We build gauging stations that measure small turned and stamped parts, and bought-in cameras hold up our deliveries.
We want our own Gigabit Ethernet machine vision camera with a 0.3x telecentric lens, 1,000 sets a year.

1. View: a field of at least 14 x 10.5 mm, with no more than 15 µm of the work per pixel. The lens front stands 110 mm from the work; our light ring fixes this.
2. Size, with sockets and mounting but without plugs: 230 mm long, 42 mm wide and 46 mm high at most. Mass: 270 g at most.
3. Bracket: two M6 screws 28.5 mm apart, in line with the lens, or one 1/4-20 screw 10.5 mm behind the front M6.
4. The lens joins the camera by the standard C mount (1 inch x 32, 17.526 mm to the image). The camera must also take our CS lenses (12.526 mm).
5. A fitter must be able to set the lens to any roll angle on the station and lock it, with no change of focus.
6. Supply: 12 V, 4.8 W, or power over the network cable. Our lead has a six-pin push-pull plug and also carries an isolated trigger (5 to 24 V) and strobe (24 V, 50 mA). Network isolation is 1,500 V to IEEE 802.3. The network plug locks with two M2 screws 20 mm apart.
7. No damage from 50 N on the lens rim from any side, 50 N pushing a plug home, or 20 N across a plug 30 mm behind the camera.
8. Indoors, dry, dusty, up to 45 °C. No dust may reach the image sensor.
9. Cost aim: 480 euros for parts and assembly.
10. We are a precision turning and milling shop. Tooling may cost 3,000 euros in all, and one technician assembles with hand tools.

**Design reasoning**

## What the field and the 110 mm demand

At 0.3x, a 14 mm field needs a sensor at least 4.2 mm wide. A 1/3 inch CCD with 1280 x 960 pixels of 3.75 µm is 4.8 x 3.6 mm. It sees 16 x 12 mm, at 12.5 µm of work per pixel.

A telecentric lens must have front glass wider than its field. The field's diagonal is 20 mm. At f/8 the light from each point spreads by 0.3/8 of the distance, so 131 mm away, at the back of the front glass, it adds 4.9 mm. That makes 24.9 mm, and the glass is clear over 28 mm. The glass is 30 mm across and the barrel 37 mm.

The front group (a cemented doublet and a singlet) has a focal length of about 88 mm. The 3.3 mm stop stands at its focus, 105 mm behind the rim. Behind the stop the light is narrow, so 12 mm glass is enough.

## Loads

- 50 N on the rim acts 122 mm ahead of the roll joint (6.1 N m), 140 mm ahead of the camera's shoulder (7.0 N m) and 148 mm ahead of the plate's front screws (7.4 N m).
- 20 N across a plug, 30 mm out, bends the rear face with 0.6 N m.

## Choices that set the layout

| Question | Chosen | Alternative | Why it loses |
|---|---|---|---|
| Sensor | 1/3 inch | 1/2 inch, 8 mm diagonal | field diagonal 26.7 mm; with the same margin the barrel grows to about 43.7 mm, over 42 |
| Lens body | barrel, cone and tube, screwed together | one piece from 38 mm bar | 137 mm of bar weighs 420 g, for about 93 g of finished metal |
| Roll | tube turns in a collar | shims under the C shoulder | half a turn of a 0.794 mm pitch moves the lens 0.4 mm; at f/8 that blurs by 0.05 mm, 13 pixels |
| Focus | threaded rear cell, set once and locked | focus ring | the distance is fixed, so a ring adds cost and can drift |
| Long boards | stacked | end to end | 29 mm longer: 235 mm, over 230 |
| Housing | milled block, base and panel, bent cover | die-cast shell | its tool would take more than the 3,000 euros |

## Holding the lens: roll and thread

The tube's 20.94 mm spigot turns in the collar's 21 mm bore. Three M3 cone-point screws press on the rear flank of a V-groove and draw the tube's shoulder against the collar. At 0.2 N m beyond the running torque of its nylon locking patch, each screw pushes with about 330 N. After friction on the 45 degree flank, the three pull with about 670 N. On an 11.5 mm radius that resists 7.7 N m, against the 6.1 N m needed. This is an estimate to be tested; the patch's torque has to be measured first and added to the screwdriver's setting.

The section under the groove is 18 mm outside and 15 mm inside: 6,300 N mm / 296 mm³ = 21 MPa.

The collar is stainless steel 303 because its threads are worked at every lens change and roll setting. That costs about 27 g over aluminium, which the mass limit allows. The barrel can't be brass: 15.2 cm³ x 5.8 g/cm³ adds 88 g and takes the whole to 330 g.

A 5 mm extension ring makes the CS camera a C camera; without it, CS lenses fit. Its thinnest place is a 0.8 mm web between its two threads. The 7.0 N m puts about 14 N on each millimetre of the thread's circle, with an arm of about 1 mm: 6 x 14 / 0.8² = 130 MPa, against 275 MPa yield.

## Keeping the sensor true to the mount

One front block carries the CS thread, the four bosses under the sensor board and the two dowels that place it. If the sensor stood on the base, the base joint would add its error to focus and tilt. Window and cover glass push the image back by a third of their 1.75 mm, so the image plane lies 13.11 mm behind the shoulder. A 0.1 mm shim under the board trims it.

A silicone gasket, 4.5 mm long when free, is squeezed to 3.7 mm between window and sensor to keep dust out.

## Boards, heat and wires

The sensor board stands across the axis. The processing board lies on the base's posts, and four 4 mm spacers carry the interface board over it. A folded 39-way link joins the first two, and a 20-way connector joins the long ones.

The network side must keep 1.5 mm from all other metal. A power transformer passes its power to the camera's 12 V rail; the round socket feeds the same rail, each through a diode.

Wired straight to the transceiver, the data pairs would have no isolation at all. A four-pair network transformer, rated for 1,500 V and for power over the cable, therefore stands between them and the transceiver. The wires' plug and the network socket leave 18 mm of the interface board free, and it takes 12 mm with its pins. Its network pins face the network socket, 2.2 mm from that socket's shell and 1.9 mm from the cover. The small parts of the network side go on the board's other face, where the 4 mm gap less 1.5 mm leaves them 2.5 mm of height.

Six wires about 60 mm long run from the round socket past the interface board's narrow tail to a keyed plug. Each runs at its own height.

Soft pads take heat from the FPGA and the transceiver to the base, and from the power transformer to the cover.

## Mounting plate

The two front M3 screws go into the front block, so the lens load can reach the plate without the small screws between block and base. With the rim pushed toward the plate, the block tips about the plate's front edge, 3.5 mm from these screws: 50 x 144.5 / 3.5 = 2,060 N, or 1,030 N each. The 4.5 mm thick ears then see about 120 MPa.

## Pieces and how they are made

| Pieces | Material | Process | What it asks of the shape |
|---|---|---|---|
| Barrel, cone, tube, rear cell, retainers, spacers, extension ring | aluminium 6061-T6, anodised except the cone | turned | relief grooves at threads; related bores in one chucking |
| Collar | stainless steel 303 | turned, cross-drilled | bore, thread and shoulder in one chucking |
| Front block, base, rear panel, tripod plate | aluminium 6061-T6, anodised | milled | rounded inner corners; contact faces of the housing masked for earthing |
| Cover | aluminium 5052-H32, 0.8 mm | laser-cut, two bends | 0.8 mm inside radius |
| Aperture stop; focus shim | spring steel; stainless steel 304 | laser-cut | flat |
| Gasket | silicone | moulded | bore steps one way |
| Three thermal pads | silicone | die-cut | plain outlines |
| Three boards | FR4 | etched and soldered | parts clear of screw holes |

A cover milled from solid would turn over nine tenths of its block into swarf. The dedicated tools are the gasket's small mould, the pad dies, and drill jigs and soft jaws that the shop makes itself. Glass, window, sensor, chips, sockets, link, dowels, board spacers and screws are bought.

## Building and servicing it

1. Press the dowels into the block. Add window, gasket, shim and sensor board.
2. Lock the link in the processing board and fix that board to the base with the spacers. Screw the base to the block and lock the link's other end in the sensor board.
3. Plug in the interface board. Slide the rear panel over the network socket, which its window centres, and only then screw the board down. Plug in the wires.
4. Fit cover, plate and ring.
5. Fill the rear cell and the barrel with glass. Join the lens, set and lock the focus, and fit the collar.

Four screws free the cover and give access to the interface board. A lens spanner opens both retainers for cleaning, the front one once its lock screw is loosened.

## Check against the brief

| Need | Verdict |
|---|---|
| 1 Field, pixel | met by design: 16 x 12 mm (at least 14 x 10.5), 12.5 µm (at most 15); sharpness and the 110 mm to be tested |
| 2 Size, mass | met as drawn: 206 x 37 x 41 mm (at most 230 x 42 x 46); 242 g (at most 270), an estimate to be weighed |
| 3 Bracket | met: M6 at 7.5 and 36 mm, 1/4-20 at 18 mm from the plate's edge |
| 4 C and CS | met: 12.526 mm in air without the ring, 17.526 mm with its 5 mm |
| 5 Roll | met: any angle, and the screws draw the shoulder back to the same seat; holding to be tested |
| 6 Supply and signals | 12 V x 0.4 A = 4.8 W by budget; M2 locks 20 mm apart: met; 1,500 V isolation of the network's data pairs: met by design, by the network transformer's rating and gaps; isolation of data and power, and function, to be tested; trigger and strobe: optocouplers planned on the interface board but not in the model yet, their circuit to be worked out for 5 to 24 V and for 24 V, 50 mA, then tested |
| 7 Loads | worked stresses are below yield; joints, network socket and panel to be tested |
| 8 Dust, 45 °C | gasket fitted; dust and heat to be tested |
| 9 Cost | not costed; served by fixed focus, separate lens pieces, bent cover and bought glass; parts and assembly must be priced against the 480 euros before release |
| 10 Tooling, labour | one small mould, pad dies and drill jigs, not costed and still to be priced against the 3,000 euros; hand tools are enough for assembly |

Weak spots I accept:

- The lens is screwed in by hand. At about 1 N m its shoulder starts to open at roughly 10 N on the rim and tips about its edge above roughly 20 N. The thread then carries the load, and the image moves until the hand is gone.
- The housing keeps out no water.
- Chip and socket pin orders must be checked against data sheets before boards are ordered, and the firmware is still to be written.

design.py (build123d, millimetres) builds the pieces and their assembly, and ends with product, the parts list, where each made piece names the folder of its shop programs. Its other words: bodies: what moves as one, the first standing still; joins: how the copies of a body hold; joints: a tree, each at 0 in the pose drawn; after: joints that move first; holds_by: the pair that keeps a setting, or hand, or load; flexible: thin and springy; stops: copies that meet at the end of a range; cables: drawn only; order: each copy with the way it comes from, and how far; show: about six seconds of the product at work; stands: false if it is held, hung or bolted down; mounted: what a wall, door or bench holds; comes_out: pulls right out; yearly: how many are made in a year; spec: the ratings, loads, sizes and flows of such a product; tools: tool points with their payload. Part 1 of 2:

FILE: design.py
"""Gigabit Ethernet machine vision camera with a 0.3x telecentric lens, lying with its tripod plate up."""

import math
from collections import namedtuple

from build123d import *


Thread = namedtuple("Thread", "d pitch start end male")
Groove = namedtuple("Groove", "floor mouth start end")  # diameters, and its two walls along the axis
Tapped = namedtuple("Tapped", "d pitch depth")  # a blind hole; depth of full thread


def sag(radius, d):
    """How far a spherical face lies behind its vertex at diameter d."""
    return radius - math.copysign(math.sqrt(radius**2 - d**2 / 4), radius)


# ---------------------------------------------------------------- lens, outside
BARREL_D, BARREL_L = 37, 57
CONE_BAND, CONE_L, CONE_SMALL_D = 5, 8.5, 30
TUBE_D, TUBE_L, FLARE_L = 23, 58.5, 3.5
COLLAR_D, COLLAR_L = 30, 13
COLLAR_GROOVE = Groove(29, COLLAR_D, 8.7, 9.3)
RING_D, RING_L = 29.5, 5
LABEL_W, LABEL_L, LABEL_T, LABEL_FROM = 10, 25, 0.1, 20  # blank; its edge lies LABEL_FROM degrees from the top
EDGE, LEAD = 0.2, 0.3  # broken edges, lead-in chamfers
AXIS_Z = BARREL_D / 2
CONE_X = BARREL_L
TUBE_X = CONE_X + CONE_L
COLLAR_X = TUBE_X + TUBE_L
RING_X = COLLAR_X + COLLAR_L
CAMERA_X = RING_X + RING_L

# C and CS mount: 1"-32 UN, shoulder to image 17.526 and 12.526 in air
MOUNT_D, MOUNT_PITCH, MOUNT_L, MOUNT_RELIEF, CS_DISTANCE = 25.4, 25.4 / 32, 4, 1, 12.526

# ---------------------------------------------------------------- optics
# 0.3x at 110 working distance, f/8; vertices from the barrel's rim, radii and thicknesses
FRONT_D, FRONT_CLEAR, REAR_D, REAR_CLEAR, BEVEL = 30, 28, 12, 10.2, 0.25
FRONT_DOUBLET_X, FRONT_DOUBLET_R, FRONT_DOUBLET_T = 7.5, (150, -45, -142), (5, 2)  # N-BK7, N-SF5
FRONT_SINGLET_X, FRONT_SINGLET_R, FRONT_SINGLET_T = 17.5, (160, -141), 4  # N-BK7
STOP_X, STOP_D, STOP_T = 105.1, 3.3, 0.2  # at the front group's focus
REAR_DOUBLET_X, REAR_DOUBLET_R, REAR_DOUBLET_T = 122.2, (-72, 23.5, -21.5), (1.5, 3.5)  # N-SF5, N-BK7
REAR_SINGLET_X, REAR_SINGLET_R, REAR_SINGLET_T = 129.2, (22, -128), 2.5  # N-BK7
PLAY, FIT = 0.04, 0.06  # of glass, and of metal pilots before anodising, in their bores
# Turned threads are cut so much under (male) and over (female) their basic size; anodising takes 0.02 of each and leaves 6g in 6H
MALE_ALLOWANCE, FEMALE_ALLOWANCE = 0.06, 0.03

# Where rings and seats touch the glass
FRONT_CLAMP_X = FRONT_DOUBLET_X + sag(FRONT_DOUBLET_R[0], FRONT_CLEAR)
FRONT_SPACER_X = FRONT_DOUBLET_X + sum(FRONT_DOUBLET_T) + sag(FRONT_DOUBLET_R[2], FRONT_CLEAR)
FRONT_SPACER_L = FRONT_SINGLET_X + sag(FRONT_SINGLET_R[0], FRONT_CLEAR) - FRONT_SPACER_X
FRONT_SEAT_X = FRONT_SINGLET_X + FRONT_SINGLET_T + sag(FRONT_SINGLET_R[1], FRONT_CLEAR)
STOP_SPACER_X = STOP_X + STOP_T
STOP_SPACER_L = REAR_DOUBLET_X + sag(REAR_DOUBLET_R[0], REAR_CLEAR) - STOP_SPACER_X
REAR_SPACER_X = REAR_DOUBLET_X + sum(REAR_DOUBLET_T) + sag(REAR_DOUBLET_R[2], REAR_CLEAR)
REAR_SPACER_L = REAR_SINGLET_X + sag(REAR_SINGLET_R[0], REAR_CLEAR) - REAR_SPACER_X
REAR_CLAMP_X = REAR_SINGLET_X + REAR_SINGLET_T + sag(REAR_SINGLET_R[1], REAR_CLEAR)

# ---------------------------------------------------------------- lens, turned sections as (diameter, z)
# Barrel: glass seat, retainer thread, and thread and pilot for the cone
BARREL_MOUTH, BARREL_ROOM, BARREL_PILOT, BARREL_PILOT_L, SEAT_LIP = 32.5, 32.5, 34.5, 2, 1.5
FRONT_BORE = FRONT_D + PLAY
BARREL_FRONT_THREAD = Thread(32, 0.5, 4.5, 9, False)
BARREL_REAR_THREAD = Thread(34, 0.75, 49, BARREL_L - BARREL_PILOT_L, False)
BARREL_FRONT_RELIEF = Groove(BARREL_MOUTH, FRONT_BORE, BARREL_FRONT_THREAD.end, BARREL_FRONT_THREAD.end + 1)
BARREL_REAR_RELIEF = Groove(34.3, BARREL_ROOM, BARREL_REAR_THREAD.start - 1.5, BARREL_REAR_THREAD.start)
BARREL_OUTSIDE = [(BARREL_D - 1.2, 0), (BARREL_D, 0.6), (BARREL_D, BARREL_L - EDGE), (BARREL_D - 2 * EDGE, BARREL_L)]
BARREL_FRONT_INSIDE = [
    (BARREL_MOUTH + 2 * LEAD, 0), (BARREL_MOUTH, LEAD), (BARREL_MOUTH, BARREL_FRONT_THREAD.start - 0.25),
    (BARREL_FRONT_THREAD.d, BARREL_FRONT_THREAD.start), (BARREL_FRONT_THREAD.d, BARREL_FRONT_RELIEF.end),
    (FRONT_BORE + 2 * LEAD, BARREL_FRONT_RELIEF.end), (FRONT_BORE, BARREL_FRONT_RELIEF.end + LEAD),
    (FRONT_BORE, FRONT_SEAT_X), (FRONT_CLEAR, FRONT_SEAT_X), (FRONT_CLEAR, FRONT_SEAT_X + SEAT_LIP)]
BARREL_REAR_INSIDE = [
    (BARREL_ROOM, FRONT_SEAT_X + SEAT_LIP + (BARREL_ROOM - FRONT_CLEAR) / 2), (BARREL_ROOM, BARREL_REAR_RELIEF.start),
    (BARREL_REAR_THREAD.d, BARREL_REAR_RELIEF.start), (BARREL_REAR_THREAD.d, BARREL_REAR_THREAD.end - 0.25),
    (BARREL_PILOT, BARREL_REAR_THREAD.end), (BARREL_PILOT, BARREL_L - LEAD), (BARREL_PILOT + 2 * LEAD, BARREL_L)]

# Front retainer, from its face: a plain rim for the lock screw, then the thread
FRONT_RETAINER_X, FRONT_RETAINER_RIM = 1, 31
FRONT_RETAINER_L = FRONT_CLAMP_X - FRONT_RETAINER_X
FRONT_RETAINER_THREAD = Thread(BARREL_FRONT_THREAD.d, BARREL_FRONT_THREAD.pitch, 3.7, FRONT_RETAINER_L, True)
FRONT_RETAINER_OUTSIDE = [
    (FRONT_RETAINER_RIM - 2 * EDGE, 0), (FRONT_RETAINER_RIM, EDGE), (FRONT_RETAINER_RIM, FRONT_RETAINER_THREAD.start - 0.5),
    (FRONT_RETAINER_THREAD.d, FRONT_RETAINER_THREAD.start), (FRONT_RETAINER_THREAD.d, FRONT_RETAINER_L - 0.4),
    (FRONT_RETAINER_THREAD.d - 0.8, FRONT_RETAINER_L)]
FRONT_RETAINER_INSIDE = [(FRONT_CLEAR + 2 * LEAD, 0), (FRONT_CLEAR, LEAD), (FRONT_CLEAR, FRONT_RETAINER_L)]
NOTCH_W, NOTCH_DEPTH = 1.5, 0.8  # for a lens spanner

# Cone, from the barrel's end: spigot and bore
CONE_SPIGOT_L, CONE_ROOM, CONE_PILOT, CONE_PILOT_L = 7.5, 30, 24.5, 1.5
CONE_RELIEF = Groove(32.8, BARREL_REAR_THREAD.d, -BARREL_PILOT_L - 1.3, -BARREL_PILOT_L + 0.2)
CONE_MALE_THREAD = Thread(BARREL_REAR_THREAD.d, BARREL_REAR_THREAD.pitch, -CONE_SPIGOT_L, CONE_RELIEF.start, True)
CONE_FEMALE_THREAD = Thread(24, 0.75, 2, CONE_L - CONE_PILOT_L, False)
CONE_OUTSIDE = [
    (CONE_MALE_THREAD.d - 1.2, -CONE_SPIGOT_L), (CONE_MALE_THREAD.d, 0.6 - CONE_SPIGOT_L), (CONE_MALE_THREAD.d, CONE_RELIEF.end),
    (BARREL_PILOT - FIT, CONE_RELIEF.end + 0.25), (BARREL_PILOT - FIT, 0), (BARREL_D - 2 * EDGE, 0), (BARREL_D, EDGE),
    (BARREL_D, CONE_BAND), (CONE_SMALL_D, CONE_L)]
CONE_INSIDE = [
    (CONE_ROOM + 2 * EDGE, -CONE_SPIGOT_L), (CONE_ROOM, EDGE - CONE_SPIGOT_L),
    (CONE_ROOM, CONE_FEMALE_THREAD.start - (CONE_ROOM - CONE_FEMALE_THREAD.d) / 2), (CONE_FEMALE_THREAD.d, CONE_FEMALE_THREAD.start),
    (CONE_FEMALE_THREAD.d, CONE_FEMALE_THREAD.end - 0.25), (CONE_PILOT, CONE_FEMALE_THREAD.end),
    (CONE_PILOT, CONE_L - LEAD), (CONE_PILOT + 2 * LEAD, CONE_L)]

# Tube, from the cone's end: both spigots, V-groove, and guide and thread for the cell
TUBE_SPIGOT_L, TUBE_ROOM, TUBE_ROOM_END, CELL_GUIDE = 6.5, 19, 34, 15
ROLL_D, ROLL_L, ROLL_GROOVE_D, ROLL_GROOVE_W = 21, COLLAR_L, 18, 1.2
SET_SCREW_Z, SET_SCREW_D, SET_SCREW_L, SET_SCREW_TIP, APEX_CLEAR = 5, 3, 5, 0.75, 0.15  # ISO 4027, 90 degree cone point
SET_SCREW_ANGLES = [30 + 120 * k for k in range(3)]  # from the top toward +y
TUBE_END = TUBE_L + ROLL_L
# The screws' cones lie along the groove's rear flank and draw the shoulder home; even a sharp point stays clear of the floor
ROLL_GROOVE_END = TUBE_L + SET_SCREW_Z - APEX_CLEAR
SET_SCREW_TOP = ROLL_GROOVE_D / 2 + APEX_CLEAR + SET_SCREW_TIP / 2 + SET_SCREW_L
ROLL_GROOVE = Groove(ROLL_GROOVE_D, ROLL_D - FIT, ROLL_GROOVE_END - ROLL_GROOVE_W, ROLL_GROOVE_END)
TUBE_RELIEF = Groove(22.8, CONE_FEMALE_THREAD.d, -CONE_PILOT_L - 1.3, -CONE_PILOT_L + 0.2)
TUBE_MALE_THREAD = Thread(CONE_FEMALE_THREAD.d, CONE_FEMALE_THREAD.pitch, -TUBE_SPIGOT_L, TUBE_RELIEF.start, True)
TUBE_CELL_THREAD = Thread(16, 0.5, 66, TUBE_END, False)  # behind the groove, out of the set screws' load
TUBE_CELL_RELIEF = Groove(16.3, CELL_GUIDE, TUBE_CELL_THREAD.start - 1, TUBE_CELL_THREAD.start)
TUBE_FRONT_OUTSIDE = [
    (TUBE_MALE_THREAD.d - 1.2, -TUBE_SPIGOT_L), (TUBE_MALE_THREAD.d, 0.6 - TUBE_SPIGOT_L), (TUBE_MALE_THREAD.d, TUBE_RELIEF.end),
    (CONE_PILOT - FIT, TUBE_RELIEF.end + 0.25), (CONE_PILOT - FIT, 0), (CONE_SMALL_D - 2 * EDGE, 0)]
TUBE_REAR_OUTSIDE = [
    (CONE_SMALL_D - 2 * EDGE, EDGE), (TUBE_D, FLARE_L), (TUBE_D, TUBE_L), (ROLL_D - FIT, TUBE_L),
    (ROLL_D - FIT, TUBE_END - 0.4), (ROLL_D - FIT - 0.8, TUBE_END)]
TUBE_FRONT_INSIDE = [
    (TUBE_ROOM + 2 * EDGE, -TUBE_SPIGOT_L), (TUBE_ROOM, EDGE - TUBE_SPIGOT_L), (TUBE_ROOM, TUBE_ROOM_END),
    (CELL_GUIDE, TUBE_ROOM_END + (TUBE_ROOM - CELL_GUIDE) / 2)]
TUBE_REAR_INSIDE = [
    (CELL_GUIDE, TUBE_CELL_RELIEF.start - EDGE), (CELL_GUIDE + 2 * EDGE, TUBE_CELL_RELIEF.start), (TUBE_CELL_THREAD.d, TUBE_CELL_RELIEF.start),
    (TUBE_CELL_THREAD.d, TUBE_END - EDGE), (TUBE_CELL_THREAD.d + 2 * EDGE, TUBE_END)]
LOCK_D, BARREL_LOCK_X, BARREL_LOCK_ANGLE, CELL_LOCK_X, CELL_LOCK_ANGLE = 2, 3, 0, 107, -55  # M2 set screws
BARREL_LOCK_L, CELL_LOCK_L = 3, 4

# Rear cell, from its front face; its thread sets the focus
CELL_X, CELL_L, CELL_MOUTH = 104, 33, 8
REAR_BORE = REAR_D + PLAY
CELL_NECK = Groove(14.4, CELL_GUIDE - FIT, 1.3, 4.8)  # takes the lock screw's burr
CELL_MALE_THREAD = Thread(TUBE_CELL_THREAD.d, TUBE_CELL_THREAD.pitch, 28.5, CELL_L, True)
CELL_RELIEF = Groove(13.3, REAR_BORE, 27.3, 28.3)
CELL_FEMALE_THREAD = Thread(13, 0.5, CELL_RELIEF.end, CELL_L, False)
CELL_OUTSIDE = [
    (CELL_GUIDE - FIT - 2 * LEAD, 0), (CELL_GUIDE - FIT, LEAD), (CELL_GUIDE - FIT, CELL_MALE_THREAD.start - 0.5),
    (CELL_MALE_THREAD.d, CELL_MALE_THREAD.start), (CELL_MALE_THREAD.d, CELL_L - 0.4), (CELL_MALE_THREAD.d - 0.8, CELL_L)]
CELL_INSIDE = [
    (CELL_MOUTH, 0), (CELL_MOUTH, STOP_X - CELL_X), (REAR_BORE, STOP_X - CELL_X), (REAR_BORE, CELL_RELIEF.start - EDGE),
    (REAR_BORE + 2 * EDGE, CELL_RELIEF.start), (CELL_FEMALE_THREAD.d, CELL_RELIEF.start), (CELL_FEMALE_THREAD.d, CELL_L)]
STOP_OUTER = 11.8

# Rear retainer, from the glass
REAR_RETAINER_L, REAR_RETAINER_NOSE = 4.5, 11.8
REAR_RETAINER_THREAD = Thread(CELL_FEMALE_THREAD.d, CELL_FEMALE_THREAD.pitch, 0.8, REAR_RETAINER_L, True)
REAR_RETAINER_OUTSIDE = [
    (REAR_RETAINER_NOSE, 0), (REAR_RETAINER_NOSE, EDGE), (REAR_RETAINER_THREAD.d, REAR_RETAINER_THREAD.start),
    (REAR_RETAINER_THREAD.d, REAR_RETAINER_L - 0.4), (REAR_RETAINER_THREAD.d - 0.8, REAR_RETAINER_L)]
REAR_RETAINER_INSIDE = [(REAR_CLEAR, 0), (REAR_CLEAR, REAR_RETAINER_L)]


def mount_spigot(shoulder):
    """The male C thread behind a shoulder: its section, thread and relief."""
    end = shoulder + MOUNT_L
    section = [(MOUNT_D, shoulder), (MOUNT_D, end - 0.5), (MOUNT_D - 1, end)]
    return section, Thread(MOUNT_D, MOUNT_PITCH, shoulder + MOUNT_RELIEF, end, True), Groove(24.2, MOUNT_D, shoulder, shoulder + MOUNT_RELIEF)


# Collar, from its front face; bore
COLLAR_SPIGOT, COLLAR_THREAD, COLLAR_RELIEF = mount_spigot(COLLAR_L)
COLLAR_OUTSIDE = [(COLLAR_D - 1, 0), (COLLAR_D, 0.5), (COLLAR_D, COLLAR_L - LEAD), (COLLAR_D - 2 * LEAD, COLLAR_L), *COLLAR_SPIGOT]
COLLAR_INSIDE = [(ROLL_D + 2 * LEAD, 0), (ROLL_D, LEAD), (ROLL_D, COLLAR_THREAD.end - EDGE), (ROLL_D + 2 * EDGE, COLLAR_THREAD.end)]

# Extension ring, C to CS; bore
RING_BORE = 22
RING_SPIGOT, RING_MALE_THREAD, RING_MALE_RELIEF = mount_spigot(RING_L)
RING_FEMALE_RELIEF = Groove(25.7, RING_BORE, MOUNT_L + EDGE - MOUNT_RELIEF, MOUNT_L + EDGE)
RING_FEMALE_THREAD = Thread(MOUNT_D, MOUNT_PITCH, 0, RING_FEMALE_RELIEF.start, False)
RING_OUTSIDE = [(RING_D - 2 * LEAD, 0), (RING_D, LEAD), (RING_D, RING_L - LEAD), (RING_D - 2 * LEAD, RING_L), *RING_SPIGOT]
RING_INSIDE = [
    (MOUNT_D + 2 * EDGE, 0), (MOUNT_D, EDGE), (MOUNT_D, RING_FEMALE_RELIEF.end), (RING_BORE, RING_FEMALE_RELIEF.end),
    (RING_BORE, RING_MALE_THREAD.end - EDGE), (RING_BORE + 2 * EDGE, RING_MALE_THREAD.end)]

# ---------------------------------------------------------------- camera
# Housing pieces share one datum: x from the CS shoulder, y and z from the optical axis, the base toward +z.
SIDE, CAMERA_L, NOSE_D, NOSE_L = 29, 57, 28, 2
HALF = SIDE / 2
COVER_T, COVER_BEND, COVER_CORNER, COVER_GAP, COVER_HOLE, SEAT_CORNER = 0.8, 0.8, 2.2, 0.2, 2, 2.5
COVER_FROM, COVER_TO, RAIL_Z = 6.5, 55, 9.5  # the cover ends on the base's rails
INNER, CORNER = HALF - COVER_T, COVER_BEND + COVER_T
COVER_SCREW_X, COVER_SCREW_Z, COVER_SCREW_L = (COVER_FROM + 2.75, COVER_TO - 2.75), -7.2, 4
CLEAR = {1.6: 1.8, 2: 2.2, 2.5: 2.7, 3: 3.4}  # clearance holes
SUNK_D = 4.5  # countersink for ISO 10642 M2

# Tripod plate, from its front edge
PLATE_X, PLATE_L, PLATE_W, PLATE_T, EAR_T = 4.5, 41.5, 15, 8, 4.5  # the two thicknesses
EAR_SCREW_X, EAR_SCREW_Y, MID_SCREW_X = 3.5, 11, 28
PLATE_THREADS = [(7.5, 6, 1), (18, 6.35, 1.27), (36, 6, 1)]  # x, diameter, pitch: M6, 1/4-20 UNC tripod thread, M6
MID_BORE_D, MID_BORE_DEPTH, PLATE_CORNER = 6, 6, 1.5


def both_sides(corners):
    """An outline from its corners (u, v, radius) on the +v side."""
    return corners + [(u, -v, r) for u, v, r in reversed(corners)]


PLATE_BAR = both_sides([(0, PLATE_W / 2, PLATE_CORNER), (PLATE_L, PLATE_W / 2, PLATE_CORNER)])
PLATE_FOOT = both_sides([(0, HALF, 3.3), (6.2, HALF, 3.3), (9, PLATE_W / 2, 6), (PLATE_L, PLATE_W / 2, PLATE_CORNER)])

# Window, gasket and sensor
MOUNT_TAP, MOUNT_CORE, MOUNT_DEPTH, APERTURE_D = Tapped(MOUNT_D, MOUNT_PITCH, 4.3), 24.6, 5.6, 11
WINDOW_X, WINDOW_D, WINDOW_T, WINDOW_BORE = 6.5, 14, 1, 14.4
CCD_W, CCD_H, CCD_T, CCD_GLASS, CCD_IMAGE_DEPTH, CCD_PITCH, CCD_PINS = 12, 10, 3.3, 0.75, 1.9, 0.8, 24
IMAGE_X = CS_DISTANCE + (WINDOW_T + CCD_GLASS) / 3
CCD_X = IMAGE_X - CCD_IMAGE_DEPTH
SENSOR_BOARD_X = CCD_X + CCD_T
CCD_ROOM_D, CCD_ROOM_X = 16.2, 10.9
GASKET_D, GASKET_L, GASKET_STEPS = 14, 4.5, (10, 9, 8)  # 30 Shore A, free length; its stepped bore stops stray light
SHIM_T, SHIM_WEB = 0.1, 1.5

# Front block behind its rim
BLOCK_END, FLOOR_Z = 12, 12.5
BOSS_D, BOSS_X = 4.6, SENSOR_BOARD_X - SHIM_T
SENSOR_Y, SENSOR_Z = 10, (4, -10)
SENSOR_SCREWS = [(s * SENSOR_Y, z) for z in SENSOR_Z for s in (1, -1)]
# Two dowels on the sensor's middle row place shim and board: a hole at the first, a slot at the second
DOWEL_D, DOWEL_L, DOWEL_Y, DOWEL_DEPTH, DOWEL_TIGHT, DOWEL_PLAY, DOWEL_SLOT = 2.5, 8, 10.2, 3.7, 0.01, 0.05, 2.8
DOWELS = [(s * DOWEL_Y, 0) for s in (1, -1)]
DOWEL_SEAT, DOWEL_CORE, DOWEL_CORE_DEPTH = DOWEL_D - DOWEL_TIGHT, 2.3, DOWEL_DEPTH + 0.6
TONGUE_W, TONGUE_CORNER, TONGUE_SCREW_X, TONGUE_SCREW_Y = 14, 2.2, 9.4, 3.8
SENSOR_TAP, COVER_TAP, TONGUE_TAP, EAR_TAP = Tapped(1.6, 0.35, 4.3), Tapped(1.6, 0.35, 3.8), Tapped(2, 0.4, 3.6), Tapped(3, 0.5, 6.3)
BLOCK_RIM = [(HALF, HALF, LEAD), (-HALF, HALF, LEAD), (-HALF, -HALF, CORNER), (HALF, -HALF, CORNER)]  # y, z
COVER_INSIDE = [(INNER, HALF, 0), (-INNER, HALF, 0), (-INNER, -INNER, COVER_BEND), (INNER, -INNER, COVER_BEND)]  # y, z
COVER_SEAT = [(y, z, r and SEAT_CORNER) for y, z, r in COVER_INSIDE]  # clear of the bends, so that the legs spring onto it
COVER_SIDE = [(COVER_FROM, RAIL_Z, COVER_CORNER - 0.1), (COVER_FROM, -SIDE, 0), (COVER_TO, -SIDE, 0), (COVER_TO, RAIL_Z, 0)]  # x, z
COVER_LEG = [(COVER_FROM + COVER_GAP, RAIL_Z - COVER_GAP, COVER_CORNER), (COVER_FROM + COVER_GAP, -SIDE, 0),
             (COVER_TO - COVER_GAP, -SIDE, 0), (COVER_TO - COVER_GAP, RAIL_Z - COVER_GAP, 0)]  # x, z
TONGUE_SLOT = both_sides([(COVER_FROM, TONGUE_W / 2, TONGUE_CORNER), (BLOCK_END, TONGUE_W / 2, 1.8),
                          (BLOCK_END, SIDE, 0), (BLOCK_END + SIDE, SIDE, 0)])

# Boards
BOARD_T, BOARD_CORNER = 1.2, 1
SENSOR_HALF, SENSOR_TOP = 12.5, 12
SENSOR_OUTLINE = [(s * SENSOR_HALF, z, BOARD_CORNER) for s, z in ((1, SENSOR_TOP), (-1, SENSOR_TOP), (-1, -SENSOR_HALF), (1, -SENSOR_HALF))]
BOARD_X, BOARD_W, PROCESSING_L, INTERFACE_L = 19, 26.4, 29, 35.5
PROCESSING_OUTLINE = both_sides([(0, BOARD_W / 2, BOARD_CORNER), (PROCESSING_L, BOARD_W / 2, BOARD_CORNER)])
TAIL_X, TAIL_W = 29.2, 19  # the interface board narrows at the rear, where the round socket's lead passes it
INTERFACE_OUTLINE = both_sides([(x, w / 2, BOARD_CORNER) for x, w in ((0, BOARD_W), (TAIL_X, BOARD_W), (TAIL_X, TAIL_W), (INTERFACE_L, TAIL_W))])
BOARD_SCREW_X, BOARD_SCREW_Y = (2.7, 26.3), 10.5  # from the boards' front edge
BOARD_SCREWS = [(x, s * BOARD_SCREW_Y) for x in BOARD_SCREW_X for s in (1, -1)]
# Two of the base's posts end in pilots for the processing board; male-female spacers fix it and carry the interface board
PILOTS, PILOT_D, PILOT_L, PILOT_PLAY = [BOARD_SCREWS[0], BOARD_SCREWS[3]], 3.2, 1, 0.1
SEAT_Z, SPACER_L, SPACER_AF = 6.9, 4, 4
SPACER_STUD, SPACER_THREAD = Thread(2, 0.4, SPACER_L, SPACER_L + 4, True), Thread(2, 0.4, 0, 3.4, False)
PROCESSING_Z = SEAT_Z - BOARD_T
INTERFACE_Z = PROCESSING_Z - SPACER_L - BOARD_T
# The shim is a U that hangs on the dowels, lies on the four bosses and runs along the sensor board's edge
SHIM_EAR, SHIM_IN, SHIM_HALF = 2.2, SENSOR_HALF - SHIM_WEB, SENSOR_Y - 2.2
SHIM_SIDE = [(SHIM_HALF, -SHIM_IN, 0.5), (SHIM_HALF, SENSOR_Z[1] + SHIM_EAR, 1.5), (SHIM_IN, SENSOR_Z[1] + SHIM_EAR, 0.5),
             (SHIM_IN, -SHIM_EAR, 0.5), (SHIM_HALF, -SHIM_EAR, 1.5), (SHIM_HALF, SENSOR_Z[0] + SHIM_EAR, 1.5),
             (SENSOR_HALF, SENSOR_Z[0] + SHIM_EAR, 1), (SENSOR_HALF, -SENSOR_HALF, 1)]
SHIM_OUTLINE = SHIM_SIDE + [(-u, v, r) for u, v, r in reversed(SHIM_SIDE)]
# Large parts on the boards: places in the board's own x, y, and sizes
SENSOR_SOCKET_AT, LINK_SOCKET_AT = (0, 3.5), (2.6, 0)
FPGA_AT, FPGA_SIZE = (12, 0), (11, 11, 1.2)
PHY_AT, PHY_SIZE = (23.2, 0), (7, 7, 0.85)
STACK_AT, STACK_SIZE, STACK_TONGUE = (9.2, -9.6), (7.2, 3.8, 2.2), (5.6, 2, 1.6)
TRANSFORMER_AT, TRANSFORMER_SIZE, TRANSFORMER_PITCH = (14.3, 8.3), (9.2, 8.2, 9.8), 2.54
NETWORK_AT, NETWORK_SIZE, NETWORK_SPAN, NETWORK_PITCH, NETWORK_PINS = (14.3, -4.6), (9, 15.2, 6), 12, 1.27, 24  # span: over the pins
LEAD_SOCKET_AT, LEAD_SOCKET_SIZE = (2.9, -0.2), (2.9, 8, 4.25)
LEAD_NOSE, LEAD_KEY, LEAD_GRIP, LEAD_TIGHT = (1.9, 7, 3), (0.4, 1), (2.6, 8, 2), 0.04
LINK_SOCKET_SIZE, LINK_W, LINK_T, LINK_GRIP, LINK_BEND, LINK_TOP = (3.2, 13.2, 1), 12, 0.2, 2, 1.1, 11.6
JACK_SIZE, JACK_SHELL, JACK_SKIRT, JACK_LEG_BACK, JACK_LEG_HOLE = (15.5, 16, 13.2), 0.2, 2, (13.5, 6), 1.3
JACK_SILL, JACK_MOUTH = 1.8, ((11.9, 6.9), (6.3, 8.5), (4.1, 10.2))  # the plug's opening and its latch way
JACK_X = CAMERA_L - BOARD_X
JACK_LEGS = [(JACK_X - back, s * (JACK_SIZE[1] / 2 - JACK_SHELL)) for s in (1, -1) for back in JACK_LEG_BACK]
ISOLATION = 1.5  # least way in air from the network cable's conductors to all other metal: 1500 V rms, IEEE 802.3
FPGA_PAD, PHY_PAD, TRANSFORMER_PAD, PAD_CORNER = (11, 11, 1), (6.5, 6.5, 1.5), (8, 8, 5.5), 0.5  # free sizes, squeezed by a fifth
TRANSFORMER_PAD_Z = (INTERFACE_Z - TRANSFORMER_SIZE[2] - INNER - TRANSFORMER_PAD[2]) / 2  # midway between transformer and cover

# Base, inside
RAIL_T, PEDESTAL_Z, POST_D = 1.5, 8.9, 4.2
BOARD_TAP, PILOT_TAP, MID_TAP = Tapped(2, 0.4, 4.3), Tapped(2, 0.4, 4.3 + PILOT_L), Tapped(3, 0.5, 3.8)
PILOT_Z = SEAT_Z - PILOT_L
PANEL_SCREW_X, PANEL_SCREW_Y = 53, 9.3
SUNK_SCREWS = [(x, s * y) for x, y in ((TONGUE_SCREW_X, TONGUE_SCREW_Y), (PANEL_SCREW_X, PANEL_SCREW_Y)) for s in (1, -1)]
BASE_OUTLINE = both_sides([
    (COVER_FROM + 0.1, (TONGUE_W - 0.1) / 2, TONGUE_CORNER), (BLOCK_END, (TONGUE_W - 0.1) / 2, 1.6),
    (BLOCK_END, HALF, 0), (CAMERA_L, HALF, LEAD)])
FPGA_LAND, PHY_LAND = FPGA_PAD[0] / 2 + 0.5, PHY_PAD[0] / 2
PEDESTAL = both_sides([(BOARD_X + FPGA_AT[0] - FPGA_LAND, FPGA_LAND, 1), (BOARD_X + FPGA_AT[0] + FPGA_LAND, FPGA_LAND, 1),
                       (BOARD_X + FPGA_AT[0] + FPGA_LAND, PHY_LAND, 1.6), (BOARD_X + PHY_AT[0] + PHY_LAND, PHY_LAND, 1)])
RAIL_Y, LUG_Y = HALF - RAIL_T, BOARD_SCREW_Y - BOSS_D / 2
RAIL = [(BLOCK_END, HALF, 0), (BLOCK_END, RAIL_Y, 0),
        *[corner for x in BOARD_SCREW_X for a, b in [(BOARD_X + x - BOSS_D / 2, BOARD_X + x + BOSS_D / 2)]
          for corner in ((a, RAIL_Y, 1.6), (a, LUG_Y, 1), (b, LUG_Y, 1), (b, RAIL_Y, 1.6))],
        (COVER_TO, RAIL_Y, 0), (COVER_TO, HALF, 0)]

# Rear panel, as y, z; its lugs and the RJ45 window
LUG_X, LUG_Z = 50, 6.5
SOCKET_Z, SOCKET_D, SOCKET_FLAT, SOCKET_OUT, SOCKET_IN, NUT_AF, NUT_T = 7, 8, 3.7, 7, 2.5, 10, 2
SOCKET_SHELL, SOCKET_HOLE, SOCKET_HOLE_FLAT, CUP_L = 7.2, SOCKET_D + 0.1, SOCKET_FLAT + 0.05, 1
# In the socket's mouth: the groove that the plug latches in, from the rim, and keyways as (angle, width)
SOCKET_BORE = 5.8
SOCKET_LATCH, SOCKET_KEYS = Groove(6.4, SOCKET_BORE, -2.2, -1.2), ((90, 1.4), (225, 0.8), (315, 0.8))
PANEL_OUTLINE = [(HALF, FLOOR_Z, 0), (-HALF, FLOOR_Z, 0), (-HALF, -HALF, CORNER), (HALF, -HALF, CORNER)]
BASE_LUG = [(6.8, FLOOR_Z, 0), (6.8, LUG_Z, 1), (RAIL_Y - 0.1, LUG_Z, 1), (RAIL_Y - 0.1, FLOOR_Z, 0)]
COVER_LUG_Y, LOCK_LUG_Y, LOCK_LUG_Z = 9.4, 8.2, -2.5
COVER_LUG = [(LOCK_LUG_Y, LOCK_LUG_Z, 1), (LOCK_LUG_Y, -9, 2), (COVER_LUG_Y, -11.5, 3.5), (COVER_LUG_Y, -INNER, 0.5),
             (INNER, -INNER, SEAT_CORNER), (INNER, LOCK_LUG_Z, 0.5)]
# The window backs the RJ45 socket's shell at its sides; above and below it leaves room for the scatter of the board stack. Its corners are relieved
JACK_PLAY, JACK_STACK_PLAY, JACK_RELIEF, JACK_RELIEF_IN = 0.1, 0.3, 1.1, 0.8
JACK_WINDOW, JACK_WINDOW_Z = (JACK_SIZE[1] + 2 * JACK_PLAY, JACK_SIZE[2] + 2 * JACK_STACK_PLAY, JACK_RELIEF), INTERFACE_Z - JACK_SIZE[2] / 2
JACK_RELIEFS = [(u * (JACK_WINDOW[0] / 2 - JACK_RELIEF_IN), JACK_WINDOW_Z + v * (JACK_WINDOW[1] / 2 - JACK_RELIEF_IN)) for u in (1, -1) for v in (1, -1)]
# GigE Vision screw lock: two M2, 20 apart, on the plug's centre line
PLUG_LOCK_TAP, PLUG_LOCK_SPAN = Tapped(2, 0.4, 4), 20
PLUG_LOCKS = [(s * PLUG_LOCK_SPAN / 2, INTERFACE_Z - JACK_SILL - JACK_MOUTH[0][1] / 2) for s in (1, -1)]
# The lead: six wires, about 60 long, with PTFE insulation for 2 kV
PIN_CIRCLE, WIRE_D, WIRE_PITCH, WIRE_BEND, LEAD_DROP_X, LEAD_RUN_Z = 3, 0.5, 0.6, 2.3, 49.2, -8.2
# The round socket's pins 1 to 6 count round their circle from the wide keyway, clockwise seen from outside
SOCKET_PINS = [(PIN_CIRCLE / 2 * math.cos(a), PIN_CIRCLE / 2 * math.sin(a)) for a in (math.radians(75 - 60 * k) for k in range(6))]

ON_Z = (Align.CENTER, Align.CENTER, Align.MIN)
UNDER_Z = (Align.CENTER, Align.CENTER, Align.MAX)


# ---------------------------------------------------------------- sketches
def half_section(outside, inside, plane=Plane.XZ):
    """Half of a turned piece, from (diameter, z) points that run from front to rear."""
    with BuildSketch(plane) as section:
        Polygon(*[(d / 2, z) for d, z in outside + inside[::-1]], align=None)
    return section.sketch


def groove_section(groove, flank=0):
    """A groove's section; flank 1 opens its walls at 45 degrees."""
    spread = flank * abs(groove.mouth - groove.floor) / 2
    return half_section([(groove.mouth, groove.start - spread), (groove.mouth, groove.end + spread)],
                        [(groove.floor, groove.start), (groove.floor, groove.end)])


def outline(corners, plane):
    """A face from corners (u, v, radius)."""
    with BuildSketch(plane) as face:
        Polygon(*[(u, v) for u, v, _ in corners], align=None)
        for u, v, radius in corners:
            if radius:
                fillet(face.vertices().sort_by_distance((u, v, 0))[0], radius)
    return face.sketch


def mirrored(corners, u=1, v=1):
    return [(a * u, b * v, r) for a, b, r in corners]


def core_depth(hole):
    """How deep the tap drill's full diameter goes."""
    return hole.depth + 1.6 * hole.pitch


def tapped_section(hole, plane):
    """Half of a blind tapped hole that runs down from the plane, with the point of a 140 degree drill."""
    core, deep = hole.d - hole.pitch, core_depth(hole)
    point = deep + core / 2 * math.tan(math.radians(20))
    return half_section([(hole.d, 0), (hole.d, -hole.depth), (core, -hole.depth), (core, -deep)], [(0, 0), (0, -point)],
                        Plane(plane.origin, x_dir=plane.x_dir, z_dir=-plane.y_dir))


def glass_section(d, radii, thickness, bevels=(BEVEL, BEVEL), land=None):
    """Half of a lens element from its front vertex; land: the diameter outside which its front is flat."""
    front, rear = land or d - 2 * bevels[0], d - 2 * bevels[1]
    with BuildSketch(Plane.XZ) as section:
        with BuildLine():
            first = ThreePointArc(*[(k * front / 2, sag(radii[0], k * front)) for k in (0, 0.5, 1)])
            last = ThreePointArc(*[(k * rear / 2, thickness + sag(radii[1], k * rear)) for k in (0, 0.5, 1)])
            rim = [(d / 2 - bevels[0], (first @ 1).Y)] * bool(land)
            rim += [(d / 2, (first @ 1).Y + bevels[0])] * bool(bevels[0]) + [(d / 2, (last @ 1).Y - bevels[1])] * bool(bevels[1])
            Polyline(first @ 1, *rim, last @ 1)
            Line(first @ 0, last @ 0)
        make_face()
    return section.sketch


def radial(angle, radius, z):
    """A plane on a turned piece, facing outward, at an angle from the top toward +y."""
    way = Vector(-math.cos(math.radians(angle)), math.sin(math.radians(angle)), 0)
    return Plane(way * radius + Vector(0, 0, z), x_dir=(0, 0, 1), z_dir=way)


def facing(at, way):
    return Plane(at, z_dir=way)


# ---------------------------------------------------------------- lens pieces
def make_front_barrel():
    with BuildPart() as barrel:
        revolve(half_section(BARREL_OUTSIDE, BARREL_FRONT_INSIDE + BARREL_REAR_INSIDE), Axis.Z)
        for relief in (BARREL_FRONT_RELIEF, BARREL_REAR_RELIEF):
            revolve(groove_section(relief), Axis.Z, mode=Mode.SUBTRACT)
        with Locations(radial(BARREL_LOCK_ANGLE, BARREL_D / 2, BARREL_LOCK_X)):
            Hole(LOCK_D / 2, BARREL_LOCK_L)
    return barrel.part


def make_front_retainer():
    with BuildPart() as ring:
        revolve(half_section(FRONT_RETAINER_OUTSIDE, FRONT_RETAINER_INSIDE), Axis.Z)
        Box(NOTCH_W, BARREL_D, NOTCH_DEPTH, align=ON_Z, mode=Mode.SUBTRACT)
    return ring.part


def spacer_section(glass_d, clear, length):
    """Outside and inside of a spacer; its sharp inner edges are the glass's seats."""
    d = glass_d + PLAY - FIT
    return [(d - 2 * EDGE, 0), (d, EDGE), (d, length - EDGE), (d - 2 * EDGE, length)], [(clear, 0), (clear, length)]


FRONT_SPACER = spacer_section(FRONT_D, FRONT_CLEAR, FRONT_SPACER_L)
STOP_SPACER = spacer_section(REAR_D, REAR_CLEAR, STOP_SPACER_L)
REAR_SPACER = spacer_section(REAR_D, REAR_CLEAR, REAR_SPACER_L)


def make_front_spacer():
    with BuildPart() as spacer:
        revolve(half_section(*FRONT_SPACER), Axis.Z)
    return spacer.part


def make_stop_spacer():
    with BuildPart() as spacer:
        revolve(half_section(*STOP_SPACER), Axis.Z)
    return spacer.part


def make_rear_spacer():
    with BuildPart() as spacer:
        revolve(half_section(*REAR_SPACER), Axis.Z)
    return spacer.part


def make_cone():
    with BuildPart() as cone:
        revolve(half_section(CONE_OUTSIDE, CONE_INSIDE), Axis.Z)
        revolve(groove_section(CONE_RELIEF), Axis.Z, mode=Mode.SUBTRACT)
    return cone.part


def make_tube():
    with BuildPart() as tube:
        revolve(half_section(TUBE_FRONT_OUTSIDE + TUBE_REAR_OUTSIDE, TUBE_FRONT_INSIDE + TUBE_REAR_INSIDE), Axis.Z)
        for relief in (TUBE_RELIEF, TUBE_CELL_RELIEF):
            revolve(groove_section(relief), Axis.Z, mode=Mode.SUBTRACT)
        revolve(groove_section(ROLL_GROOVE, flank=1), Axis.Z, mode=Mode.SUBTRACT)
        with Locations(radial(CELL_LOCK_ANGLE, TUBE_D / 2, CELL_LOCK_X - TUBE_X)):
            Hole(LOCK_D / 2, TUBE_D / 2)
    return tube.part


def make_rear_cell():
    with BuildPart() as cell:
        revolve(half_section(CELL_OUTSIDE, CELL_INSIDE), Axis.Z)
        for groove in (CELL_NECK, CELL_RELIEF):
            revolve(groove_section(groove), Axis.Z, mode=Mode.SUBTRACT)
        with Locations((0, 0, CELL_L)):
            Box(NOTCH_W, TUBE_D, NOTCH_DEPTH, align=UNDER_Z, mode=Mode.SUBTRACT)
    return cell.part


def make_aperture_stop():
    with BuildPart() as stop:
        Cylinder(STOP_OUTER / 2, STOP_T, align=ON_Z)
        Hole(STOP_D / 2)
    return stop.part


def make_rear_retainer():
    with BuildPart() as ring:
        revolve(half_section(REAR_RETAINER_OUTSIDE, REAR_RETAINER_INSIDE), Axis.Z)
        with Locations((0, 0, REAR_RETAINER_L)):
            Box(NOTCH_W, TUBE_D, NOTCH_DEPTH, align=UNDER_Z, mode=Mode.SUBTRACT)
    return ring.part


def make_collar():
    with BuildPart() as collar:
        revolve(half_section(COLLAR_OUTSIDE, COLLAR_INSIDE), Axis.Z)
        for groove in (COLLAR_GROOVE, COLLAR_RELIEF):
            revolve(groove_section(groove), Axis.Z, mode=Mode.SUBTRACT)
        with Locations(*[radial(angle, COLLAR_D / 2, SET_SCREW_Z) for angle in SET_SCREW_ANGLES]):
            Hole(SET_SCREW_D / 2, COLLAR_D / 4)
    return collar.part


def make_extension_ring():
    with BuildPart() as ring:
        revolve(half_section(RING_OUTSIDE, RING_INSIDE), Axis.Z)
        for relief in (RING_FEMALE_RELIEF, RING_MALE_RELIEF):
            revolve(groove_section(relief), Axis.Z, mode=Mode.SUBTRACT)
    return ring.part


def make_glass(*sizes, **edge):
    with BuildPart() as glass:
        revolve(glass_section(*sizes, **edge), Axis.Z)
    return glass.part


def make_label():
    with BuildPart() as label:
        bands = [[(d, 0), (d, LABEL_W)] for d in (TUBE_D + 2 * LABEL_T, TUBE_D)]
        revolve(half_section(*bands), Axis.Z, math.degrees(LABEL_L / (TUBE_D / 2)))
    return label.part


# ---------------------------------------------------------------- camera pieces
def make_front_block():
    with BuildPart() as block:
        extrude(outline(BLOCK_RIM, Plane.YZ.offset(NOSE_L)), BLOCK_END - NOSE_L, dir=(1, 0, 0))
        # Rebate for the cover
        with BuildPart(mode=Mode.SUBTRACT):
            extrude(outline(COVER_SIDE, Plane.XZ), SIDE, both=True)
            extrude(outline(COVER_SEAT, Plane.YZ), CAMERA_L, dir=(1, 0, 0), mode=Mode.SUBTRACT)
        with BuildSketch(Plane.YZ):
            Circle(NOSE_D / 2)
        extrude(amount=NOSE_L)
        with BuildSketch(Plane.YZ.offset(BLOCK_END)):
            with Locations(*SENSOR_SCREWS):
                Circle(BOSS_D / 2)
        extrude(amount=BOSS_X - BLOCK_END)
        # CS thread, light aperture, window seat and the sensor's room
        for d, start, end in ((MOUNT_D, 0, MOUNT_TAP.depth), (MOUNT_CORE, 0, MOUNT_DEPTH), (APERTURE_D, 0, WINDOW_X),
                              (WINDOW_BORE, WINDOW_X, BLOCK_END), (CCD_ROOM_D, CCD_ROOM_X, BLOCK_END)):
            with BuildSketch(Plane.YZ.offset(start)):
                Circle(d / 2)
            extrude(amount=end - start, mode=Mode.SUBTRACT)
        extrude(outline(TONGUE_SLOT, Plane.XY.offset(FLOOR_Z)), HALF - FLOOR_Z, dir=(0, 0, 1), mode=Mode.SUBTRACT)
        holes = [(SENSOR_TAP, facing((BOSS_X, y, z), (1, 0, 0))) for y, z in SENSOR_SCREWS]
        for s in (1, -1):
            holes += [(COVER_TAP, facing((COVER_SCREW_X[0], s * INNER, COVER_SCREW_Z), (0, s, 0))),
                      (TONGUE_TAP, facing((TONGUE_SCREW_X, s * TONGUE_SCREW_Y, FLOOR_Z), (0, 0, 1))),
                      (EAR_TAP, facing((PLATE_X + EAR_SCREW_X, s * EAR_SCREW_Y, HALF), (0, 0, 1)))]
        for hole, plane in holes:
            revolve(tapped_section(hole, plane), Axis(plane.origin, plane.z_dir), mode=Mode.SUBTRACT)
        with Locations(*[facing((BLOCK_END, y, z), (1, 0, 0)) for y, z in DOWELS]):
            CounterSinkHole(DOWEL_SEAT / 2, DOWEL_SEAT / 2 + EDGE, DOWEL_DEPTH, 90)
            Hole(DOWEL_CORE / 2, DOWEL_CORE_DEPTH)
    return block.part


def make_base():
    with BuildPart() as base:
        extrude(outline(BASE_OUTLINE, Plane.XY.offset(FLOOR_Z)), HALF - FLOOR_Z, dir=(0, 0, 1))
        for s in (1, -1):
            extrude(outline(mirrored(RAIL, v=s), Plane.XY.offset(RAIL_Z)), FLOOR_Z - RAIL_Z, dir=(0, 0, 1))
        extrude(outline(PEDESTAL, Plane.XY.offset(PEDESTAL_Z)), FLOOR_Z - PEDESTAL_Z, dir=(0, 0, 1))
        with Locations(*[(BOARD_X + x, y, SEAT_Z) for x, y in BOARD_SCREWS]):
            Cylinder(POST_D / 2, RAIL_Z - SEAT_Z, align=ON_Z)
        with Locations(*[(BOARD_X + x, y, PILOT_Z) for x, y in PILOTS]):
            Cylinder(PILOT_D / 2, PILOT_L, align=ON_Z)
        chamfer(base.edges().group_by(Axis.Z)[0], LEAD)
        with Locations(*[(x, y, HALF) for x, y in SUNK_SCREWS]):
            CounterSinkHole(CLEAR[2] / 2, SUNK_D / 2, HALF - FLOOR_Z, 90)
        holes = [(BOARD_TAP, facing((BOARD_X + x, y, SEAT_Z), (0, 0, -1))) for x, y in BOARD_SCREWS if (x, y) not in PILOTS]
        holes += [(PILOT_TAP, facing((BOARD_X + x, y, PILOT_Z), (0, 0, -1))) for x, y in PILOTS]
        for hole, plane in holes + [(MID_TAP, facing((PLATE_X + MID_SCREW_X, 0, HALF), (0, 0, 1)))]:
            revolve(tapped_section(hole, plane), Axis(plane.origin, plane.z_dir), mode=Mode.SUBTRACT)
    return base.part


def make_rear_panel():
    with BuildPart() as panel:
        face = Plane.YZ.offset(COVER_TO)
        extrude(outline(PANEL_OUTLINE, face), CAMERA_L - COVER_TO, dir=(1, 0, 0))
        for s in (1, -1):
            for lug in (BASE_LUG, COVER_LUG):
                extrude(outline(mirrored(lug, u=s), face), COVER_TO - LUG_X, dir=(-1, 0, 0))
        with BuildSketch(face):
            # The round socket's hole has a flat against turning
            with Locations((0, SOCKET_Z)):
                Circle(SOCKET_HOLE / 2)
                with Locations((0, SOCKET_HOLE_FLAT)):
                    Rectangle(SOCKET_D, SOCKET_D, align=(Align.CENTER, Align.MIN), mode=Mode.SUBTRACT)
            with Locations((0, JACK_WINDOW_Z)):
                RectangleRounded(*JACK_WINDOW)
            with Locations(*JACK_RELIEFS):
                Circle(JACK_RELIEF)
        extrude(amount=CAMERA_L - COVER_TO, mode=Mode.SUBTRACT)
        for plane in [facing((CAMERA_L, y, z), (1, 0, 0)) for y, z in PLUG_LOCKS]:
            revolve(tapped_section(PLUG_LOCK_TAP, plane), Axis(plane.origin, plane.z_dir), mode=Mode.SUBTRACT)
        for s in (1, -1):
            with Locations((PANEL_SCREW_X, s * PANEL_SCREW_Y, FLOOR_Z)):
                Hole(TONGUE_TAP.d / 2, FLOOR_Z - LUG_Z)
            with Locations(facing((COVER_SCREW_X[1], s * INNER, COVER_SCREW_Z), (0, s, 0))):
                Hole(COVER_TAP.d / 2, INNER - LOCK_LUG_Y)
    return panel.part


def make_cover():
    with BuildPart() as cover:
        face = Plane.YZ.offset(COVER_FROM + COVER_GAP)
        extrude(outline(BLOCK_RIM, face), COVER_TO - COVER_FROM - 2 * COVER_GAP, dir=(1, 0, 0))
        extrude(outline(COVER_INSIDE, face), CAMERA_L, dir=(1, 0, 0), mode=Mode.SUBTRACT)
        extrude(outline(COVER_LEG, Plane.XZ), SIDE, both=True, mode=Mode.INTERSECT)
        with Locations(*[facing((x, 0, COVER_SCREW_Z), (0, 1, 0)) for x in COVER_SCREW_X]):
            Hole(COVER_HOLE / 2)
    return cover.part


def make_tripod_plate():
    with BuildPart() as plate:
        extrude(outline(PLATE_FOOT, Plane.XY), EAR_T, dir=(0, 0, 1))
        extrude(outline(PLATE_BAR, Plane.XY), PLATE_T, dir=(0, 0, 1))
        chamfer(plate.faces().sort_by(Axis.Z)[-1].edges(), LEAD)
        for x, d, _ in PLATE_THREADS:
            with Locations((x, 0, PLATE_T)):
                CounterSinkHole(d / 2, d / 2 + EDGE, PLATE_T, 90)
        with Locations((MID_SCREW_X, 0, PLATE_T)):
            CounterBoreHole(CLEAR[3] / 2, MID_BORE_D / 2, MID_BORE_DEPTH)
        with Locations((EAR_SCREW_X, EAR_SCREW_Y, EAR_T), (EAR_SCREW_X, -EAR_SCREW_Y, EAR_T)):
            Hole(CLEAR[3] / 2)
    return plate.part

def make_sensor_gasket():
    with BuildPart() as gasket:
        Cylinder(GASKET_D / 2, GASKET_L, align=ON_Z)
        for k, d in enumerate(GASKET_STEPS, 1):
            Cylinder(d / 2, GASKET_L * k / len(GASKET_STEPS), align=ON_Z, mode=Mode.SUBTRACT)
    return gasket.part


def make_focus_shim():
    with BuildPart() as shim:
        extrude(outline(SHIM_OUTLINE, Plane.XY), SHIM_T, dir=(0, 0, 1))
        with Locations(*SENSOR_SCREWS):
            Hole(CLEAR[1.6] / 2)
        with Locations(*DOWELS):
            Hole(CLEAR[DOWEL_D] / 2)
    return shim.part


def make_pad(size):
    with BuildPart() as pad:
        with BuildSketch():
            RectangleRounded(*size[:2], PAD_CORNER)
        extrude(amount=size[2])
    return pad.part


def make_fpga_pad():
    return make_pad(FPGA_PAD)


def make_transceiver_pad():
    return make_pad(PHY_PAD)


def make_transformer_pad():
    return make_pad(TRANSFORMER_PAD)


def make_sensor_board():
    with BuildPart() as board:
        extrude(outline(SENSOR_OUTLINE, Plane.XY), BOARD_T, dir=(0, 0, 1))
        with Locations(*SENSOR_SCREWS):
            Hole(CLEAR[1.6] / 2)
        with BuildSketch():
            with Locations(DOWELS[0]):
                Circle((DOWEL_D + DOWEL_PLAY) / 2)
            with Locations(DOWELS[1]):
                SlotOverall(DOWEL_SLOT, DOWEL_D + DOWEL_PLAY)
        extrude(amount=BOARD_T, mode=Mode.SUBTRACT)
    return board.part


def make_processing_board():
    with BuildPart() as board:
        extrude(outline(PROCESSING_OUTLINE, Plane.XY), BOARD_T, dir=(0, 0, 1))
        with Locations(*BOARD_SCREWS):
            Hole(CLEAR[2] / 2)
        with Locations(*PILOTS):
            Hole((PILOT_D + PILOT_PLAY) / 2)
    return board.part


def make_interface_board():
    with BuildPart() as board:
        extrude(outline(INTERFACE_OUTLINE, Plane.XY), BOARD_T, dir=(0, 0, 1))
        with Locations(*BOARD_SCREWS):
            Hole(CLEAR[2] / 2)
        with Locations(*JACK_LEGS):
            Hole(JACK_LEG_HOLE / 2)
    return board.part


# ---------------------------------------------------------------- bought parts
def make_window():
    with BuildPart() as window:
        Cylinder(WINDOW_D / 2, WINDOW_T, align=ON_Z)
        chamfer(window.edges().filter_by(GeomType.CIRCLE), EDGE)
    return window.part


def make_dowel():
    with BuildPart() as dowel:
        Cylinder(DOWEL_D / 2, DOWEL_L, align=ON_Z)
        chamfer(dowel.edges().filter_by(GeomType.CIRCLE), DOWEL_D / 10)
    return dowel.part


def make_ccd():
    """Stands on its board at z = 0; cover glass on top, gull-wing leads along both long sides."""
    with BuildPart() as ccd:
        Box(CCD_W, CCD_H, CCD_T - CCD_GLASS, align=ON_Z)
        Box(CCD_W - 0.6, CCD_H - 0.6, CCD_T, align=ON_Z)
        with GridLocations(CCD_PITCH, CCD_H + 1.2, CCD_PINS // 2, 2):
            Box(0.3, 1.2, 0.2, align=ON_Z)
    return ccd.part


def make_chip(size):
    with BuildPart() as chip:
        Box(*size, align=ON_Z)
        with Locations((1 - size[0] / 2, size[1] / 2 - 1, size[2])):
            Hole(0.3, 0.05)
    return chip.part


def make_transformer():
    with BuildPart() as transformer:
        Box(TRANSFORMER_SIZE[0] + 1, TRANSFORMER_SIZE[1], 1.5, align=ON_Z)
        Box(*TRANSFORMER_SIZE, align=ON_Z)
        with GridLocations(TRANSFORMER_SIZE[0] + 2, TRANSFORMER_PITCH, 2, 3):
            Box(1.4, 0.6, 0.3, align=ON_Z)
    return transformer.part


def make_network_transformer():
    """Gull-wing pins along both long sides; the network's row faces the RJ45 socket."""
    leg = (NETWORK_SPAN - NETWORK_SIZE[0]) / 2
    with BuildPart() as transformer:
        Box(*NETWORK_SIZE, align=ON_Z)
        with GridLocations(NETWORK_SPAN - leg, NETWORK_PITCH, 2, NETWORK_PINS // 2):
            Box(leg, 0.4, 0.3, align=ON_Z)
    return transformer.part


def make_link_socket():
    """The mouth faces -x."""
    length, _, height = LINK_SOCKET_SIZE
    with BuildPart() as socket:
        Box(*LINK_SOCKET_SIZE, align=ON_Z)
        with Locations(((LINK_GRIP - length) / 2, 0, height / 2)):
            Box(LINK_GRIP, LINK_W + 0.1, LINK_T, mode=Mode.SUBTRACT)
    return socket.part


def make_flexible_link():
    """Folded from the sensor board's socket to the processing board's, on the housing's datum."""
    inside = LINK_SOCKET_SIZE[0] / 2 - LINK_GRIP
    x, z = SENSOR_BOARD_X + BOARD_T + LINK_SOCKET_SIZE[2] / 2, SEAT_Z + LINK_SOCKET_SIZE[2] / 2
    fold = x + 2 * LINK_BEND + 0.1
    with BuildPart() as link:
        with BuildLine(Plane.XZ) as way:
            FilletPolyline((x, SENSOR_SOCKET_AT[1] + inside), (x, LINK_TOP), (fold, LINK_TOP), (fold, z),
                           (BOARD_X + LINK_SOCKET_AT[0] - inside, z), radius=LINK_BEND)
        with BuildSketch(Plane.XY.offset(SENSOR_SOCKET_AT[1] + inside)):
            with Locations((x, 0)):
                Rectangle(LINK_T, LINK_W)
        sweep(path=way.line)
    return link.part


def make_stack_socket():
    with BuildPart() as socket:
        Box(*STACK_SIZE, align=ON_Z)
        with Locations((0, 0, STACK_SIZE[2])):
            Box(*STACK_TONGUE, align=UNDER_Z, mode=Mode.SUBTRACT)
    return socket.part


def make_stack_plug():
    shoulder = SPACER_L - STACK_SIZE[2]
    with BuildPart() as plug:
        Box(*STACK_SIZE[:2], shoulder, align=ON_Z)
        Box(*STACK_TONGUE[:2], shoulder + STACK_TONGUE[2] - EDGE, align=ON_Z)
    return plug.part


def make_lead_socket():
    """The mouth faces away from the board; a rib keys the plug."""
    with BuildPart() as socket:
        Box(*LEAD_SOCKET_SIZE, align=ON_Z)
        with Locations((0, 0, LEAD_SOCKET_SIZE[2])):
            Box(*LEAD_NOSE, align=UNDER_Z, mode=Mode.SUBTRACT)
        with Locations(((LEAD_NOSE[0] - LEAD_KEY[0]) / 2, 0, LEAD_SOCKET_SIZE[2])):
            Box(*LEAD_KEY, LEAD_NOSE[2], align=UNDER_Z)
    return socket.part


def make_lead_plug():
    """From the socket's mouth, on its middle line."""
    with BuildPart() as plug:
        Box(LEAD_NOSE[0], LEAD_NOSE[1] + LEAD_TIGHT, LEAD_NOSE[2], align=UNDER_Z)
        with Locations(((LEAD_NOSE[0] - LEAD_KEY[0]) / 2, 0, 0)):
            Box(*LEAD_KEY, LEAD_NOSE[2], align=UNDER_Z, mode=Mode.SUBTRACT)
        Box(*LEAD_GRIP, align=ON_Z)
    return plug.part


def make_rj45_socket():
    """Stands on its board at z = 0 with its face at x = 0; the opening is that of IEC 60603-7."""
    back = (Align.MAX, Align.CENTER, Align.MIN)
    with BuildPart() as jack:
        Box(*JACK_SIZE, align=back)
        with Locations((0, 0, JACK_SILL)):
            for width, height in JACK_MOUTH:
                Box(13.5, width, height, align=back, mode=Mode.SUBTRACT)
            with Locations((-3, 0, 0)), GridLocations(0, 1.02, 1, 8):
                Box(10.5, 0.45, 0.8, align=back)
        # The shell's rear wall ends well above the contacts' tails
        with Locations((JACK_SHELL - JACK_SIZE[0], 0, 0)):
            Box(JACK_SHELL, JACK_SIZE[1] - 2 * JACK_SHELL, JACK_SKIRT, align=back, mode=Mode.SUBTRACT)
        with Locations(*[(x - JACK_X, y, 0) for x, y in JACK_LEGS]):
            Box(0.9, 2 * JACK_SHELL, BOARD_T + 0.6, align=UNDER_Z)
    return jack.part
